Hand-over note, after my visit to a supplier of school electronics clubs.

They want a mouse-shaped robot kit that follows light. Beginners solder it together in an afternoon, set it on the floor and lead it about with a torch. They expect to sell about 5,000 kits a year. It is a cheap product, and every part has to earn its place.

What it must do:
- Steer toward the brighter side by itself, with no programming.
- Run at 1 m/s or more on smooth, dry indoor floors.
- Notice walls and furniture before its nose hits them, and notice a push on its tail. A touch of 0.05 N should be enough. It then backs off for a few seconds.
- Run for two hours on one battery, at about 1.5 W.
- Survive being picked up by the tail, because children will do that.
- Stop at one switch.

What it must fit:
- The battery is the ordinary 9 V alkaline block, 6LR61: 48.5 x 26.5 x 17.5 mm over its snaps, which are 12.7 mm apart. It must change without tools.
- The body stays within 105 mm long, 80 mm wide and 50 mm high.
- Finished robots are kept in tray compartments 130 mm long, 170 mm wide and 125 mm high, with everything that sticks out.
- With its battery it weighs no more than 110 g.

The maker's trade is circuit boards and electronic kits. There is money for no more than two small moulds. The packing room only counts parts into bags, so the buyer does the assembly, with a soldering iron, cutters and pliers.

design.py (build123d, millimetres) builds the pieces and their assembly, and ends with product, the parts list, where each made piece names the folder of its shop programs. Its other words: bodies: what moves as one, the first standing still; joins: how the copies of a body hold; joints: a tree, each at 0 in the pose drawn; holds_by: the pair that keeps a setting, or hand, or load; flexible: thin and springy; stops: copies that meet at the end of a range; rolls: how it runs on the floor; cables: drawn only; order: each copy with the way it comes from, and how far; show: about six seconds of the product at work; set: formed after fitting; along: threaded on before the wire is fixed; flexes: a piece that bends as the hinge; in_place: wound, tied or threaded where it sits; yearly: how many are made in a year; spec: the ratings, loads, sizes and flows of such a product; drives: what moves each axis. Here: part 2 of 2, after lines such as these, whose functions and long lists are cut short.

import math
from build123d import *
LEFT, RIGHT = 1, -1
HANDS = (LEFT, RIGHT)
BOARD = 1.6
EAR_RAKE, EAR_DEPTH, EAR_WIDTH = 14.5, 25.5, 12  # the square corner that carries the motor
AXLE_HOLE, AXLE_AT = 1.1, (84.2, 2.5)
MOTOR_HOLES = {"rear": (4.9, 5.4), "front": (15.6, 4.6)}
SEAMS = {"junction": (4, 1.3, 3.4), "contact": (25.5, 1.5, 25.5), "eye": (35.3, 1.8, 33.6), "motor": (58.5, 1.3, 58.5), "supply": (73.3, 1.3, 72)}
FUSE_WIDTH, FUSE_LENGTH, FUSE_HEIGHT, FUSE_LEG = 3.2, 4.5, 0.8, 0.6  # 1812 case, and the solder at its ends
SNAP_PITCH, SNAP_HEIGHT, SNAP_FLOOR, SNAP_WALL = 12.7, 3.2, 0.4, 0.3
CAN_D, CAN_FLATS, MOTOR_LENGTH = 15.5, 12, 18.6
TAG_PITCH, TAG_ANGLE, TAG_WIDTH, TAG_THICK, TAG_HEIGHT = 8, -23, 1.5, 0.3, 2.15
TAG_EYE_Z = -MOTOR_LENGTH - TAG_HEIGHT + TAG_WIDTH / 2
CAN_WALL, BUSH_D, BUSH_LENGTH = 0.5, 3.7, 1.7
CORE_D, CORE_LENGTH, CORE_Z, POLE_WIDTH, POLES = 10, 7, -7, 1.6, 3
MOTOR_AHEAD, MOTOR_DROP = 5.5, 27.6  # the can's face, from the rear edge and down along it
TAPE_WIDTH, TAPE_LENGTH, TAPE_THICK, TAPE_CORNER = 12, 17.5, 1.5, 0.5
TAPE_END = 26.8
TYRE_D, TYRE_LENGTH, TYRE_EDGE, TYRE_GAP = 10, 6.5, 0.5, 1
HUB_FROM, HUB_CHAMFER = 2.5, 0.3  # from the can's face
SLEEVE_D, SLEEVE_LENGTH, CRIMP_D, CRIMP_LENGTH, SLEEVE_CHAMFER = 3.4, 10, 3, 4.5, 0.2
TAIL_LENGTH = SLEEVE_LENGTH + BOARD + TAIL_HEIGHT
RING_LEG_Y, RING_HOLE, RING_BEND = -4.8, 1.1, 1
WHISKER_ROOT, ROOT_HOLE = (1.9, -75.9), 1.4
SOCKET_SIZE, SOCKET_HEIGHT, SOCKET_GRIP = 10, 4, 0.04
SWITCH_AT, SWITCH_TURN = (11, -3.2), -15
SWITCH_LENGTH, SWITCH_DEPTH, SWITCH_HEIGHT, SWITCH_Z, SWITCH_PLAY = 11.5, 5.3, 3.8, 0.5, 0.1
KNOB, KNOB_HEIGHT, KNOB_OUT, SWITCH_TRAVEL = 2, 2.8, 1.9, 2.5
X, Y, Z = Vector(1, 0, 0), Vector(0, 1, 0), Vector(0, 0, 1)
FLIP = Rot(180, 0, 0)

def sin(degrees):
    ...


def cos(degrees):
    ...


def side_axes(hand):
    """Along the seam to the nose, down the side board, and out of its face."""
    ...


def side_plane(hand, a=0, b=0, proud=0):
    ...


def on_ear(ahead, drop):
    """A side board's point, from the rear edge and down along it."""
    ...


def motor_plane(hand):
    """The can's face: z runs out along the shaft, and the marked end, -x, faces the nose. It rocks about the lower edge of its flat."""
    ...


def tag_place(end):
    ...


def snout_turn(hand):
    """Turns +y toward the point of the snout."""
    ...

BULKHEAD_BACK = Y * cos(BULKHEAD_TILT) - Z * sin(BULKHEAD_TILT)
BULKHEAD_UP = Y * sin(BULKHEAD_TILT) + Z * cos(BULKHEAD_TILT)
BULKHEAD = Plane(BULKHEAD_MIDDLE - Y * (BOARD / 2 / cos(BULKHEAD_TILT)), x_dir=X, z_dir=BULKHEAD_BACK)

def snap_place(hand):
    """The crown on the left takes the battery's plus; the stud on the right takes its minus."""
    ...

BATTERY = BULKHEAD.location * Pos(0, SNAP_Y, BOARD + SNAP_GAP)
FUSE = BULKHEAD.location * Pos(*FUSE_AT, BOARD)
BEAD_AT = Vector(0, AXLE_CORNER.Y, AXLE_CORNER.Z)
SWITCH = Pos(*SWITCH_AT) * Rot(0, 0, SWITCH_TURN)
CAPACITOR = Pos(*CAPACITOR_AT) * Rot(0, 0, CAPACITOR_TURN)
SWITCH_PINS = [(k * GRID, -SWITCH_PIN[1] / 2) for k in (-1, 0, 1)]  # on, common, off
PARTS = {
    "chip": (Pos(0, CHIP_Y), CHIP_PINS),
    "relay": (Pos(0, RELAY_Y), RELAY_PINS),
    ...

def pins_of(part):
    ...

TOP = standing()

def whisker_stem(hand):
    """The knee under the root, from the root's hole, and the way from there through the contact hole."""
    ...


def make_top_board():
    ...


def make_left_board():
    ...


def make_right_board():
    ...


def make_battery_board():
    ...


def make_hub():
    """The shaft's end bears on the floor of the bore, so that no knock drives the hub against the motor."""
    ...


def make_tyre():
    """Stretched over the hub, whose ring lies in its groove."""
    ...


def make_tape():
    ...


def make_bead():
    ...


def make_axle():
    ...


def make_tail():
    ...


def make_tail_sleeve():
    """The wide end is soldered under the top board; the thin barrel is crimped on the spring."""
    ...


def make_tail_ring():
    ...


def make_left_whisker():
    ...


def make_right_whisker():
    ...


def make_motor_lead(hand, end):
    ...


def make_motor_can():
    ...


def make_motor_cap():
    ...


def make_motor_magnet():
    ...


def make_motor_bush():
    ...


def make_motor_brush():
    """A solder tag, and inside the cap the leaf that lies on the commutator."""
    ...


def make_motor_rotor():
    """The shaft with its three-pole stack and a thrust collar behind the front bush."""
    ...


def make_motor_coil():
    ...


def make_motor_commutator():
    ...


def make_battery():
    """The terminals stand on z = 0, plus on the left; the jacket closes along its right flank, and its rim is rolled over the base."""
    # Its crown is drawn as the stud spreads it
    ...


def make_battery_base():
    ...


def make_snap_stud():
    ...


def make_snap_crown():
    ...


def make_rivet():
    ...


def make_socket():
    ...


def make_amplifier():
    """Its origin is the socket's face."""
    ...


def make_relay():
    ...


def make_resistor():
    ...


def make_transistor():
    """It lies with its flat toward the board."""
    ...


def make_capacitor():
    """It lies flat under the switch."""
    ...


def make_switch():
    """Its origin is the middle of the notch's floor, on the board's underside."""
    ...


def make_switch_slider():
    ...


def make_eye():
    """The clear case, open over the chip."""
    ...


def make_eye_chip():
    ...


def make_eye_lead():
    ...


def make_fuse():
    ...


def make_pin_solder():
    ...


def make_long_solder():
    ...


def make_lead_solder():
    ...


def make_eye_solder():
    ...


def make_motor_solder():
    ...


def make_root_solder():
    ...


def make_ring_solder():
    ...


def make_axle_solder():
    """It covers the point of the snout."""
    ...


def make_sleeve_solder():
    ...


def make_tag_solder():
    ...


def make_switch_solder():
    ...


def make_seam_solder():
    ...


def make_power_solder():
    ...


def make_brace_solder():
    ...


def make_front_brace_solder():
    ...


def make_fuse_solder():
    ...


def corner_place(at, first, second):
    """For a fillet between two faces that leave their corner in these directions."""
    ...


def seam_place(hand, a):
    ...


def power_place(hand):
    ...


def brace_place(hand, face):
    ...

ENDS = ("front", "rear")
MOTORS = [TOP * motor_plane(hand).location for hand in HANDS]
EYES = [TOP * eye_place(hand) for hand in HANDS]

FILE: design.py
ROOTS = [TOP * Pos(hand * WHISKER_ROOT[0], WHISKER_ROOT[1]) for hand in HANDS]


def outside(hand, at):
    """On a side board's outer face."""
    return TOP * side_plane(hand, *at, BOARD).location


def on_pins(part, turn=0):
    return [TOP * Pos(x, y, BOARD) * Rot(0, 0, turn) for x, y in pins_of(part)]


def tape_place(hand):
    return TOP * side_plane(hand, *on_ear(MOTOR_AHEAD, TAPE_END - TAPE_LENGTH / 2), -TAPE_THICK).location * Rot(0, 0, -hand * EAR_RAKE)


if __name__ == "__main__":
    can, cap, magnet, bush, brush = make_motor_can(), make_motor_cap(), make_motor_magnet(), make_motor_bush(), make_motor_brush()
    rotor, coil, commutator = make_motor_rotor(), make_motor_coil(), make_motor_commutator()
    hub, tyre, tape = make_hub(), make_tyre(), make_tape()
    stud, crown, rivet = make_snap_stud(), make_snap_crown(), make_rivet()
    eye, eye_chip, eye_lead = make_eye(), make_eye_chip(), make_eye_lead()
    pin_solder, long_solder, lead_solder, eye_solder = make_pin_solder(), make_long_solder(), make_lead_solder(), make_eye_solder()
    motor_solder, root_solder, axle_solder, tag_solder = make_motor_solder(), make_root_solder(), make_axle_solder(), make_tag_solder()
    switch_solder, seam_solder, power_solder = make_switch_solder(), make_seam_solder(), make_power_solder()
    brace_solder, front_brace_solder, fuse_solder = make_brace_solder(), make_front_brace_solder(), make_fuse_solder()
    assembly = Compound(children=[
        TOP * make_top_board(),  # Top board-1
        TOP * side_plane(LEFT).location * make_left_board(),  # Left board-1
        TOP * side_plane(RIGHT).location * make_right_board(),  # Right board-1
        TOP * BULKHEAD.location * make_battery_board(),  # Battery board-1
        TOP * snap_place(LEFT) * crown,  # Snap crown-1
        TOP * snap_place(RIGHT) * stud,  # Snap stud-1
        *[TOP * snap_place(hand) * Pos(0, 0, SNAP_FLOOR) * rivet for hand in HANDS],  # Snap rivet
        TOP * BATTERY * make_battery(),  # Battery-1
        TOP * BATTERY * make_battery_base(),  # Battery base-1
        *[motor * can for motor in MOTORS],  # Motor can
        *[motor * cap for motor in MOTORS],  # Motor cap
        *[motor * Rot(0, 0, turn) * magnet for motor in MOTORS for turn in (0, 180)],  # Motor magnet
        *[motor * Pos(0, 0, z) * bush for motor in MOTORS for z in (-CAN_WALL, -MOTOR_LENGTH)],  # Motor bush
        *[motor * tag_place(end) * brush for motor in MOTORS for end in ENDS],  # Motor brush
        *[motor * rotor for motor in MOTORS],  # Motor rotor
        *[motor * Rot(0, 0, k * 360 / POLES) * coil for motor in MOTORS for k in range(POLES)],  # Motor coil
        *[motor * commutator for motor in MOTORS],  # Motor commutator
        *[motor * Pos(0, 0, HUB_FROM) * hub for motor in MOTORS],  # Hub
        *[motor * Pos(0, 0, TYRE_GAP) * tyre for motor in MOTORS],  # Tyre
        *[tape_place(hand) * tape for hand in HANDS],  # Tape
        MOTORS[0] * make_motor_lead(LEFT, "front"),  # Left front lead-1
        MOTORS[0] * make_motor_lead(LEFT, "rear"),  # Left rear lead-1
        MOTORS[1] * make_motor_lead(RIGHT, "front"),  # Right front lead-1
        MOTORS[1] * make_motor_lead(RIGHT, "rear"),  # Right rear lead-1
        TOP * Pos(BEAD_AT) * Rot(0, 90, 0) * make_bead(),  # Bead-1
        TOP * Pos(BEAD_AT) * make_axle(),  # Axle-1
        TOP * Pos(0, 0, -SLEEVE_LENGTH) * make_tail(),  # Tail-1
        TOP * make_tail_sleeve(),  # Tail sleeve-1
        TOP * Pos(0, RING_LEG_Y) * make_tail_ring(),  # Tail ring-1
        ROOTS[0] * make_left_whisker(),  # Left whisker-1
        ROOTS[1] * make_right_whisker(),  # Right whisker-1
        TOP * PARTS["chip"][0] * make_socket(),  # Socket-1
        TOP * PARTS["chip"][0] * Pos(0, 0, -SOCKET_HEIGHT) * make_amplifier(),  # Amplifier-1
        TOP * PARTS["relay"][0] * make_relay(),  # Relay-1
        TOP * PARTS["resistor"][0] * make_resistor(),  # Resistor-1
        TOP * PARTS["transistor"][0] * make_transistor(),  # Transistor-1
        TOP * CAPACITOR * make_capacitor(),  # Capacitor-1
        TOP * SWITCH * make_switch(),  # Switch-1
        TOP * SWITCH * Pos(SWITCH_TRAVEL / 2, 0) * make_switch_slider(),  # Switch slider-1
        TOP * FUSE * make_fuse(),  # Fuse-1
        *[place * eye for place in EYES],  # Eye
        *[place * eye_chip for place in EYES],  # Eye chip
        *[place * Rot(0, 0, turn) * eye_lead for place in EYES for turn in (0, 180)],  # Eye lead
        *[place * pin_solder for place in on_pins("chip", 90) + on_pins("relay")],  # Pin solder
        *[place * long_solder for place in on_pins("transistor")],  # Long solder
        *[place * lead_solder for place in on_pins("resistor") + on_pins("capacitor")],  # Lead solder
        *[TOP * SWITCH * Pos(x, y - 0.3) * switch_solder for x, y in SWITCH_PINS],  # Switch solder
        TOP * FLIP * make_sleeve_solder(),  # Sleeve solder-1
        TOP * Pos(0, RING_LEG_Y, BOARD) * make_ring_solder(),  # Ring solder-1
        *[root * Pos(0, 0, BOARD) * root_solder for root in ROOTS],  # Root solder
        *[place * Rot(0, 0, turn) * eye_solder for place in EYES for turn in (0, 180)],  # Eye solder
        *[outside(hand, MOTOR_HOLES[end]) * motor_solder for hand in HANDS for end in ENDS],  # Motor solder
        *[outside(hand, AXLE_AT) * Rot(0, 0, snout_turn(hand)) * axle_solder for hand in HANDS],  # Axle solder
        *[motor * tag_place(end) * Pos(TAG_PITCH / 2 + TAG_THICK / 2, 0, TAG_EYE_Z) * Rot(0, 90, 0) * tag_solder for motor in MOTORS for end in ENDS],  # Tag solder
        *[TOP * seam_place(hand, a) * seam_solder for hand in HANDS for _, _, a in SEAMS.values()],  # Seam solder
        *[TOP * power_place(hand) * power_solder for hand in HANDS],  # Power solder
        *[TOP * brace_place(hand, "rear") * brace_solder for hand in HANDS],  # Brace solder
        *[TOP * brace_place(hand, "front") * front_brace_solder for hand in HANDS],  # Front brace solder
        *[TOP * FUSE * corner_place(Y * (end * FUSE_LENGTH / 2), Y * end, Z) * fuse_solder for end in (1, -1)],  # Fuse solder
    ])


# ---------------------------------------------------------------- product

def spot(point):
    """A point of the top board's frame, as the robot stands."""
    return [round(v, 3) for v in (TOP * Pos(Vector(point))).position]


def way(direction):
    return [round(v, 5) for v in Vector(direction).rotate(Axis.X, TOP.orientation.X)]


def copies(name, first, last=None):
    return [f"{name}-{k}" for k in range(first, (last or first) + 1)]


def of_side(name, hand, each=1):
    """The copies of a piece on that side: the left ones come first."""
    first = 1 + each * HANDS.index(hand)
    return copies(name, first, first + each - 1)


SIDE = {LEFT: "Left", RIGHT: "Right"}
SIDE_BOARD = {hand: f"{SIDE[hand]} board-1" for hand in HANDS}
WHISKER = {hand: f"{SIDE[hand]} whisker-1" for hand in HANDS}
LEADS = {hand: [f"{SIDE[hand]} {end} lead-1" for end in ENDS] for hand in HANDS}
STATOR = {hand: [c for name, each in (("can", 1), ("cap", 1), ("magnet", 2), ("bush", 2), ("brush", 2)) for c in of_side(f"Motor {name}", hand, each)] for hand in HANDS}
ROTOR = {hand: [c for name, each in (("rotor", 1), ("coil", POLES), ("commutator", 1)) for c in of_side(f"Motor {name}", hand, each)] for hand in HANDS}
BRACE_JOINTS = {hand: of_side("Brace solder", hand) + of_side("Front brace solder", hand) for hand in HANDS}
TOP_JOINTS = {
    "Socket-1": copies("Pin solder", 1, 8),
    "Relay-1": copies("Pin solder", 9, 16),
    "Transistor-1": copies("Long solder", 1, 3),
    "Resistor-1": copies("Lead solder", 1, 2),
    "Capacitor-1": copies("Lead solder", 3, 4),
    "Switch-1": copies("Switch solder", 1, 3),
    "Tail sleeve-1": ["Sleeve solder-1"],
    "Tail ring-1": ["Ring solder-1"],
    WHISKER[LEFT]: ["Root solder-1"],
    WHISKER[RIGHT]: ["Root solder-2"],
}


def soldered(first, second, joints):
    """Soft solder, by iron."""
    return [[first, second, "solder"], *[[joint, piece, "solder"] for joint in joints for piece in (first, second)]]


def side_joins(hand):
    board, (can,), (tape,), (hub,), (tyre,) = SIDE_BOARD[hand], *(of_side(name, hand) for name in ("Motor can", "Tape", "Hub", "Tyre"))
    joins = soldered(board, "Top board-1", of_side("Seam solder", hand, len(SEAMS))) + soldered(board, "Battery board-1", BRACE_JOINTS[hand])
    joins += soldered("Axle-1", board, of_side("Axle solder", hand))
    for lead, joint in zip(of_side("Eye lead", hand, 2), of_side("Eye solder", hand, 2)):
        joins += soldered(lead, board, [joint])
    for lead, brush, outer, inner in zip(LEADS[hand], *(of_side(name, hand, 2) for name in ("Motor brush", "Motor solder", "Tag solder"))):
        joins += soldered(lead, board, [outer]) + soldered(lead, brush, [inner])
    return joins + [[tape, can, "glue"], [tape, board, "glue"], [hub, ROTOR[hand][0], "press"], [tyre, hub, "press"]]


def put(names, direction, travel):
    return {"put": names, "from": way(direction), "travel": travel}


def flow(joints):
    # Solder is fed to the iron and flows in place
    return {"put": joints, "in_place": "poured"}


def side_steps(hand, *more):
    eye = of_side("Eye", hand) + of_side("Eye chip", hand) + of_side("Eye lead", hand, 2)
    return {"group": f"{SIDE[hand]} flank", "steps": [{"put": [SIDE_BOARD[hand]]}, put(eye, side_axes(hand)[2], 8), flow(of_side("Eye solder", hand, 2)), *more]}


def drive_steps(hand):
    motor, out = motor_plane(hand), side_axes(hand)[2]
    radial = [motor.from_local_coords((tag_place(end) * Pos(1, 0)).position) - motor.origin for end in ENDS]
    steps = [{"put": STATOR[hand] + ROTOR[hand]}, put(of_side("Hub", hand), motor.z_dir, 10), put(of_side("Tyre", hand), motor.z_dir, 10), put(of_side("Tape", hand), out, 10)]
    steps += [put([lead], direction, 10) for lead, direction in zip(LEADS[hand], radial)] + [flow(of_side("Tag solder", hand, 2))]
    return [
        {"group": f"{SIDE[hand]} drive", "steps": steps},
        {"put": [f"@{SIDE[hand]} drive"], "path": [way(out * -3), way(motor.z_dir * 40)]},
        flow(of_side("Motor solder", hand, 2)),
    ]


def drive_joint(hand):
    motor = motor_plane(hand)
    name, tyre = SIDE[hand].lower(), motor.origin + motor.z_dir * (TYRE_GAP + TYRE_LENGTH / 2)
    return {"name": f"{name} drive", "type": "hinge", "on": "shell", "moves": f"{name} wheel", "at": spot(tyre), "axis": way(motor.z_dir * hand)}


def whisker_joint(hand):
    # The front tip leads the bead by 20 mm, and 9 mm and 0.015 N there bring it to the plated rim (14 mm if the gap is set 0.15 too wide).
    # It bends any way, along its whole length
    name, knee = f"{SIDE[hand].lower()} whisker", Vector(hand * WHISKER_ROOT[0], WHISKER_ROOT[1]) + whisker_stem(hand)[0]
    return {"name": name, "type": "hinge", "on": "shell", "moves": name, "at": spot(knee), "axis": way(Z * hand), "range": WHISKER_SWING, "flexes": WHISKER[hand]}


WHISKER_SWING = [-11.8, 2.3]  # forward, back
TAIL_SWING = [-20.8, 17.7]  # back, forward
MOTOR = "brushed DC motor, 030 frame, 4.5 V 0.3 A, 7900 rpm"
SOLDER = {"bought": "solder Sn96.5Ag3Cu0.5, cored wire", "finish": "tin", "material": "tin"}

product = {
    "name": "Herbie the light-following robot",
    "yearly": 5000,
    "pieces": {
        "Top board": {"folder": "top_board", "material": "FR4", "finish": "black plastic"},
        "Left board": {"folder": "left_board", "material": "FR4", "finish": "black plastic"},
        "Right board": {"folder": "right_board", "material": "FR4", "finish": "black plastic"},
        "Battery board": {"folder": "battery_board", "material": "FR4", "finish": "black plastic"},
        "Hub": {"folder": "hub", "material": "acetal (POM)", "finish": "white plastic"},
        "Tyre": {"folder": "tyre", "material": "rubber NR", "finish": "black rubber"},
        "Tape": {"folder": "tape", "material": "foam", "finish": "#e6dcd4 plastic"},  # adhesive on both faces
        "Bead": {"folder": "bead", "material": "brass C360", "finish": "nickel"},
        "Axle": {"folder": "axle", "material": "cold-heading steel C10C", "finish": "tin", "set": True},
        "Tail": {"folder": "tail", "material": "spring steel", "finish": "steel", "flexible": True},
        "Tail sleeve": {"folder": "tail_sleeve", "material": "brass C260", "finish": "tin"},
        "Tail ring": {"folder": "tail_ring", "material": "cold-heading steel C10C", "finish": "tin"},
        **{f"{SIDE[hand]} whisker": {"folder": f"{SIDE[hand].lower()}_whisker", "material": "spring steel", "finish": "brass", "flexible": True} for hand in HANDS},
        **{f"{SIDE[hand]} {end} lead": {"folder": f"{SIDE[hand].lower()}_{end}_lead", "material": "copper", "finish": "tin"} for hand in HANDS for end in ENDS},
        "Motor can": {"bought": MOTOR, "finish": "zinc steel", "material": "steel", "grams": 3.3},
        "Motor cap": {"bought": MOTOR, "finish": "black plastic", "material": "PA6", "grams": 0.5},
        "Motor magnet": {"bought": MOTOR, "finish": "dark grey paint", "material": "ferrite", "grams": 0.9},
        "Motor bush": {"bought": MOTOR, "finish": "bronze", "material": "sintered bronze", "grams": 0.1},
        "Motor brush": {"bought": MOTOR, "finish": "tin", "material": "phosphor bronze", "grams": 0.04},
        "Motor rotor": {"bought": MOTOR, "finish": "steel", "material": "steel", "grams": 2.4},
        "Motor coil": {"bought": MOTOR, "finish": "copper", "material": "copper", "grams": 0.25},
        "Motor commutator": {"bought": MOTOR, "finish": "copper", "material": "copper", "grams": 0.1},
        "Battery": {"bought": "9 V alkaline battery 6LR61 (PP3)", "finish": "steel", "material": "steel", "grams": 44.8},
        "Battery base": {"bought": "9 V alkaline battery 6LR61 (PP3)", "finish": "black plastic", "material": "PP", "grams": 0.2},
        "Snap stud": {"bought": "PP3 snap contact, male", "finish": "nickel", "material": "brass C260", "grams": 0.3},
        "Snap crown": {"bought": "PP3 snap contact, female", "finish": "nickel", "material": "brass C260", "grams": 0.3, "flexible": True},
        "Snap rivet": {"bought": "RIVET 2x2", "finish": "brass", "material": "brass C260"},
        "Socket": {"bought": "DIP-8 socket", "finish": "black plastic", "material": "PBT-GF30", "grams": 0.5},
        "Amplifier": {"bought": "LM386N-1 amplifier, DIP-8, 4 to 12 V", "finish": "black plastic", "material": "epoxy", "grams": 0.5},
        "Relay": {"bought": "signal relay DS2Y, DPDT, coil 5 V 125 ohm, contacts 2 A", "finish": "black plastic", "material": "PBT-GF30", "grams": 4},
        "Resistor": {"bought": "resistor 4k7 0.125 W, axial", "finish": "#d9c08a plastic", "material": "ceramic", "grams": 0.1},
        "Transistor": {"bought": "BC327-40 PNP transistor, TO-92, 45 V 0.8 A, gain 250 to 630", "finish": "black plastic", "material": "epoxy", "grams": 0.2},
        "Capacitor": {"bought": "electrolytic capacitor 22 uF 16 V, 5 x 11", "finish": "#1c2238 plastic", "material": "aluminium", "grams": 0.4},
        "Switch": {"bought": "slide switch SPDT 30 V 0.5 A", "finish": "black plastic", "material": "PA6", "grams": 0.4},
        "Switch slider": {"bought": "slide switch SPDT 30 V 0.5 A", "finish": "black plastic", "material": "PA6", "grams": 0.1},
        "Eye": {"bought": "BPW34 photodiode", "finish": "clear", "material": "epoxy", "grams": 0.05},
        "Eye chip": {"bought": "BPW34 photodiode", "finish": "#2c4a66 plastic", "material": "silicon", "grams": 0.01},
        "Eye lead": {"bought": "BPW34 photodiode", "finish": "tin", "material": "copper", "grams": 0.005},
        "Fuse": {"bought": "resettable fuse, 1812 case, 0.5 A hold, 1 A trip, 15 V", "finish": "black plastic", "material": "epoxy", "grams": 0.05},
        **{f"{name} solder": {**SOLDER, "grams": grams} for name, grams in (
            ("Pin", 0.013), ("Long", 0.016), ("Lead", 0.008), ("Switch", 0.006), ("Sleeve", 0.1), ("Ring", 0.007), ("Root", 0.02),
            ("Eye", 0.008), ("Motor", 0.037), ("Axle", 0.02), ("Tag", 0.003), ("Seam", 0.055), ("Power", 0.066), ("Brace", 0.056), ("Front brace", 0.058), ("Fuse", 0.002))},
    },
    "bodies": {
        "shell": ["Top board-1"],
        **{f"{SIDE[hand].lower()} wheel": ROTOR[hand] + of_side("Hub", hand) + of_side("Tyre", hand) for hand in HANDS},
        **{f"{SIDE[hand].lower()} whisker": [WHISKER[hand]] for hand in HANDS},
        "tail": ["Tail-1"],
        "bead": ["Bead-1"],
        "slider": ["Switch slider-1"],
    },
    "joins": [
        *[join for part, joints in TOP_JOINTS.items() for join in soldered(part, "Top board-1", joints)],
        *soldered("Battery board-1", "Top board-1", copies("Power solder", 1, 2)),
        *soldered("Fuse-1", "Battery board-1", copies("Fuse solder", 1, 2)),
        *side_joins(LEFT),
        *side_joins(RIGHT),
        ["Amplifier-1", "Socket-1", "press"],  # spring contacts grip its legs
        ["Tail-1", "Tail sleeve-1", "crimp"],
        ["Battery-1", "Snap crown-1", "snap"],
        ["Battery-1", "Snap stud-1", "snap"],
    ],
    "joints": [
        *[drive_joint(hand) for hand in HANDS],
        *[whisker_joint(hand) for hand in HANDS],
        {"name": "tail", "type": "hinge", "on": "shell", "moves": "tail", "at": spot(Z * BOARD), "axis": [1, 0, 0], "range": TAIL_SWING, "flexes": "Tail-1"},
        {"name": "nose", "type": "hinge", "on": "shell", "moves": "bead", "at": spot(BEAD_AT), "axis": [1, 0, 0]},
        {"name": "switch", "type": "slide", "on": "shell", "moves": "slider", "at": spot((SWITCH * Pos(0, SWITCH_DEPTH, SWITCH_Z)).position), "axis": way((-cos(SWITCH_TURN), -sin(SWITCH_TURN), 0)), "range": [0, SWITCH_TRAVEL], "holds_by": ["Switch slider-1", "Switch-1"]},
    ],
    "stops": [
        *[{"joint": "switch", "at": end, "between": ["Switch slider-1", "Switch-1"]} for end in (0, SWITCH_TRAVEL)],
        *[{"joint": "tail", "at": end, "between": ["Tail-1", "Tail ring-1"]} for end in TAIL_SWING],
        *[{"joint": f"{SIDE[hand].lower()} whisker", "at": end, "between": [WHISKER[hand], SIDE_BOARD[hand]]} for hand in HANDS for end in WHISKER_SWING],
    ],
    "drives": [{"joint": f"{SIDE[hand].lower()} drive", "by": [STATOR[hand][0], ROTOR[hand][0]], "rated": 0.00042, "peak": 0.0014, "speed": 47400, "brake": False} for hand in HANDS],
    "rolls": {"along": [0, -1, 0], "wheels": [["left drive", "Tyre-1"], ["right drive", "Tyre-2"], ["nose", "Bead-1"]]},
    # One rail: the 9 V battery, 0.15 A running straight, 0.35 A steering and 0.4 A backing off at full lock, through the snaps, the
    # battery board's resettable fuse, its two solder seams and the slide switch (0.5 A), which is the only stop and cuts everything.
    # Motors: in series between the relay's commons (2 A), the LM386 driving their junction; each is reached by the
    #   seams "motor" and "junction" of its side board and by its two wire leads. There is no brake and no encoder.
    # Eyes: from the seam "supply", reverse biased, through the seam "eye" to pin 2 (left) and pin 3 (right) of the LM386.
    #   More light on one side slows that side's motor and speeds the other.
    # Whiskers and tail: on ground; the plated rims (seam "contact") and the tail ring lead to the 22 uF timer.
    # Relay coil: 60 mA at 7.6 V, fading over about 3 s, from the BC327's emitter.
    # Tracks, seams and leads carry all of it, so there is no cable.
    "cables": [],
    "order": [
        {"put": ["Top board-1"]},
        *[put([part], -Z, 10) for part in ("Relay-1", "Socket-1", "Resistor-1", "Transistor-1")],
        put(["Switch-1", "Switch slider-1"], (-sin(SWITCH_TURN), cos(SWITCH_TURN), 0), 15),
        flow(TOP_JOINTS["Switch-1"]),
        put(["Capacitor-1"], -Z, 10),
        flow([joint for part in ("Relay-1", "Socket-1", "Resistor-1", "Transistor-1", "Capacitor-1") for joint in TOP_JOINTS[part]]),
        {"group": "tail", "steps": [{"put": ["Tail sleeve-1"]}, put(["Tail-1"], Z, 15)]},
        put(["@tail"], -Z, TAIL_LENGTH),
        flow(["Sleeve solder-1"]),
        put(["Tail ring-1"], Z, TAIL_LENGTH),
        flow(["Ring solder-1"]),
        put(["Amplifier-1"], -Z, 10),
        # The board shop does this group, so the buyer needs no punch
        {"group": "bulkhead", "steps": [{"put": ["Battery board-1"]}, put(["Fuse-1"], BULKHEAD_BACK, 10), flow(copies("Fuse solder", 1, 2)), put(["Snap crown-1", "Snap stud-1"], BULKHEAD_BACK, 10), put(copies("Snap rivet", 1, 2), BULKHEAD_BACK, 10)]},
        {"group": "nose", "steps": [{"put": ["Bead-1"]}, put(["Axle-1"], -X, 20)]},
        side_steps(RIGHT, {"put": ["@nose"], "path": [way(side_axes(RIGHT)[2] * -3), way(Y * -20)]}, flow(of_side("Axle solder", RIGHT))),
        side_steps(LEFT),
        # The shell goes together dry, in a cradle that has the flanks' lean. The three tabs, pushed against the front
        # walls of their slots, set the battery board's tilt and clock the flanks; only then is any seam soldered.
        put(["@bulkhead"], -BULKHEAD_UP, 25),
        put(["@Right flank"], side_axes(RIGHT)[2], 15),
        put(["@Left flank"], side_axes(LEFT)[2], 15),
        flow(copies("Seam solder", 1, 2 * len(SEAMS)) + of_side("Axle solder", LEFT)),
        flow(BRACE_JOINTS[LEFT] + BRACE_JOINTS[RIGHT] + copies("Power solder", 1, 2)),
        # Each motor's leads enter their holes 2 mm before its tape touches, and the tape's top edge goes on that of the bare pad.
        *drive_steps(LEFT),
        *drive_steps(RIGHT),
        # The shell is rigid by now. A slit setting sleeve, 3.2 across with a 0.3 wall, lies in each contact hole; the rear strands are
        # held against its wall while the root is soldered, which sets the gap, the turn and the height, and it is then pulled out.
        {"put": list(WHISKER.values()), "in_place": "threaded"},
        flow(copies("Root solder", 1, 2)),
        put(["Battery-1", "Battery base-1"], BULKHEAD_BACK, 60),
    ],
    "show": [
        {"move": {"switch": SWITCH_TRAVEL}, "seconds": 0.5},
        {"move": {"roll": 120}, "seconds": 1.1},
        {"move": {"left whisker": WHISKER_SWING[1]}, "seconds": 0.3},
        {"move": {"roll": 40, "left whisker": 0}, "seconds": 0.8},
        {"move": {"roll": 100}, "seconds": 0.6},
        {"move": {"right whisker": WHISKER_SWING[1]}, "seconds": 0.3},
        {"move": {"roll": 20, "right whisker": 0}, "seconds": 0.8},
        {"move": {"roll": 80, "tail": TAIL_SWING[0]}, "seconds": 0.6},
        {"move": {"roll": 0, "tail": 0}, "seconds": 0.8},
        {"move": {"switch": 0}, "seconds": 0.4},
    ],
    "spec": {"grams": 95, "volts": 9, "watts": 1.5, "run_hours": 2},
}
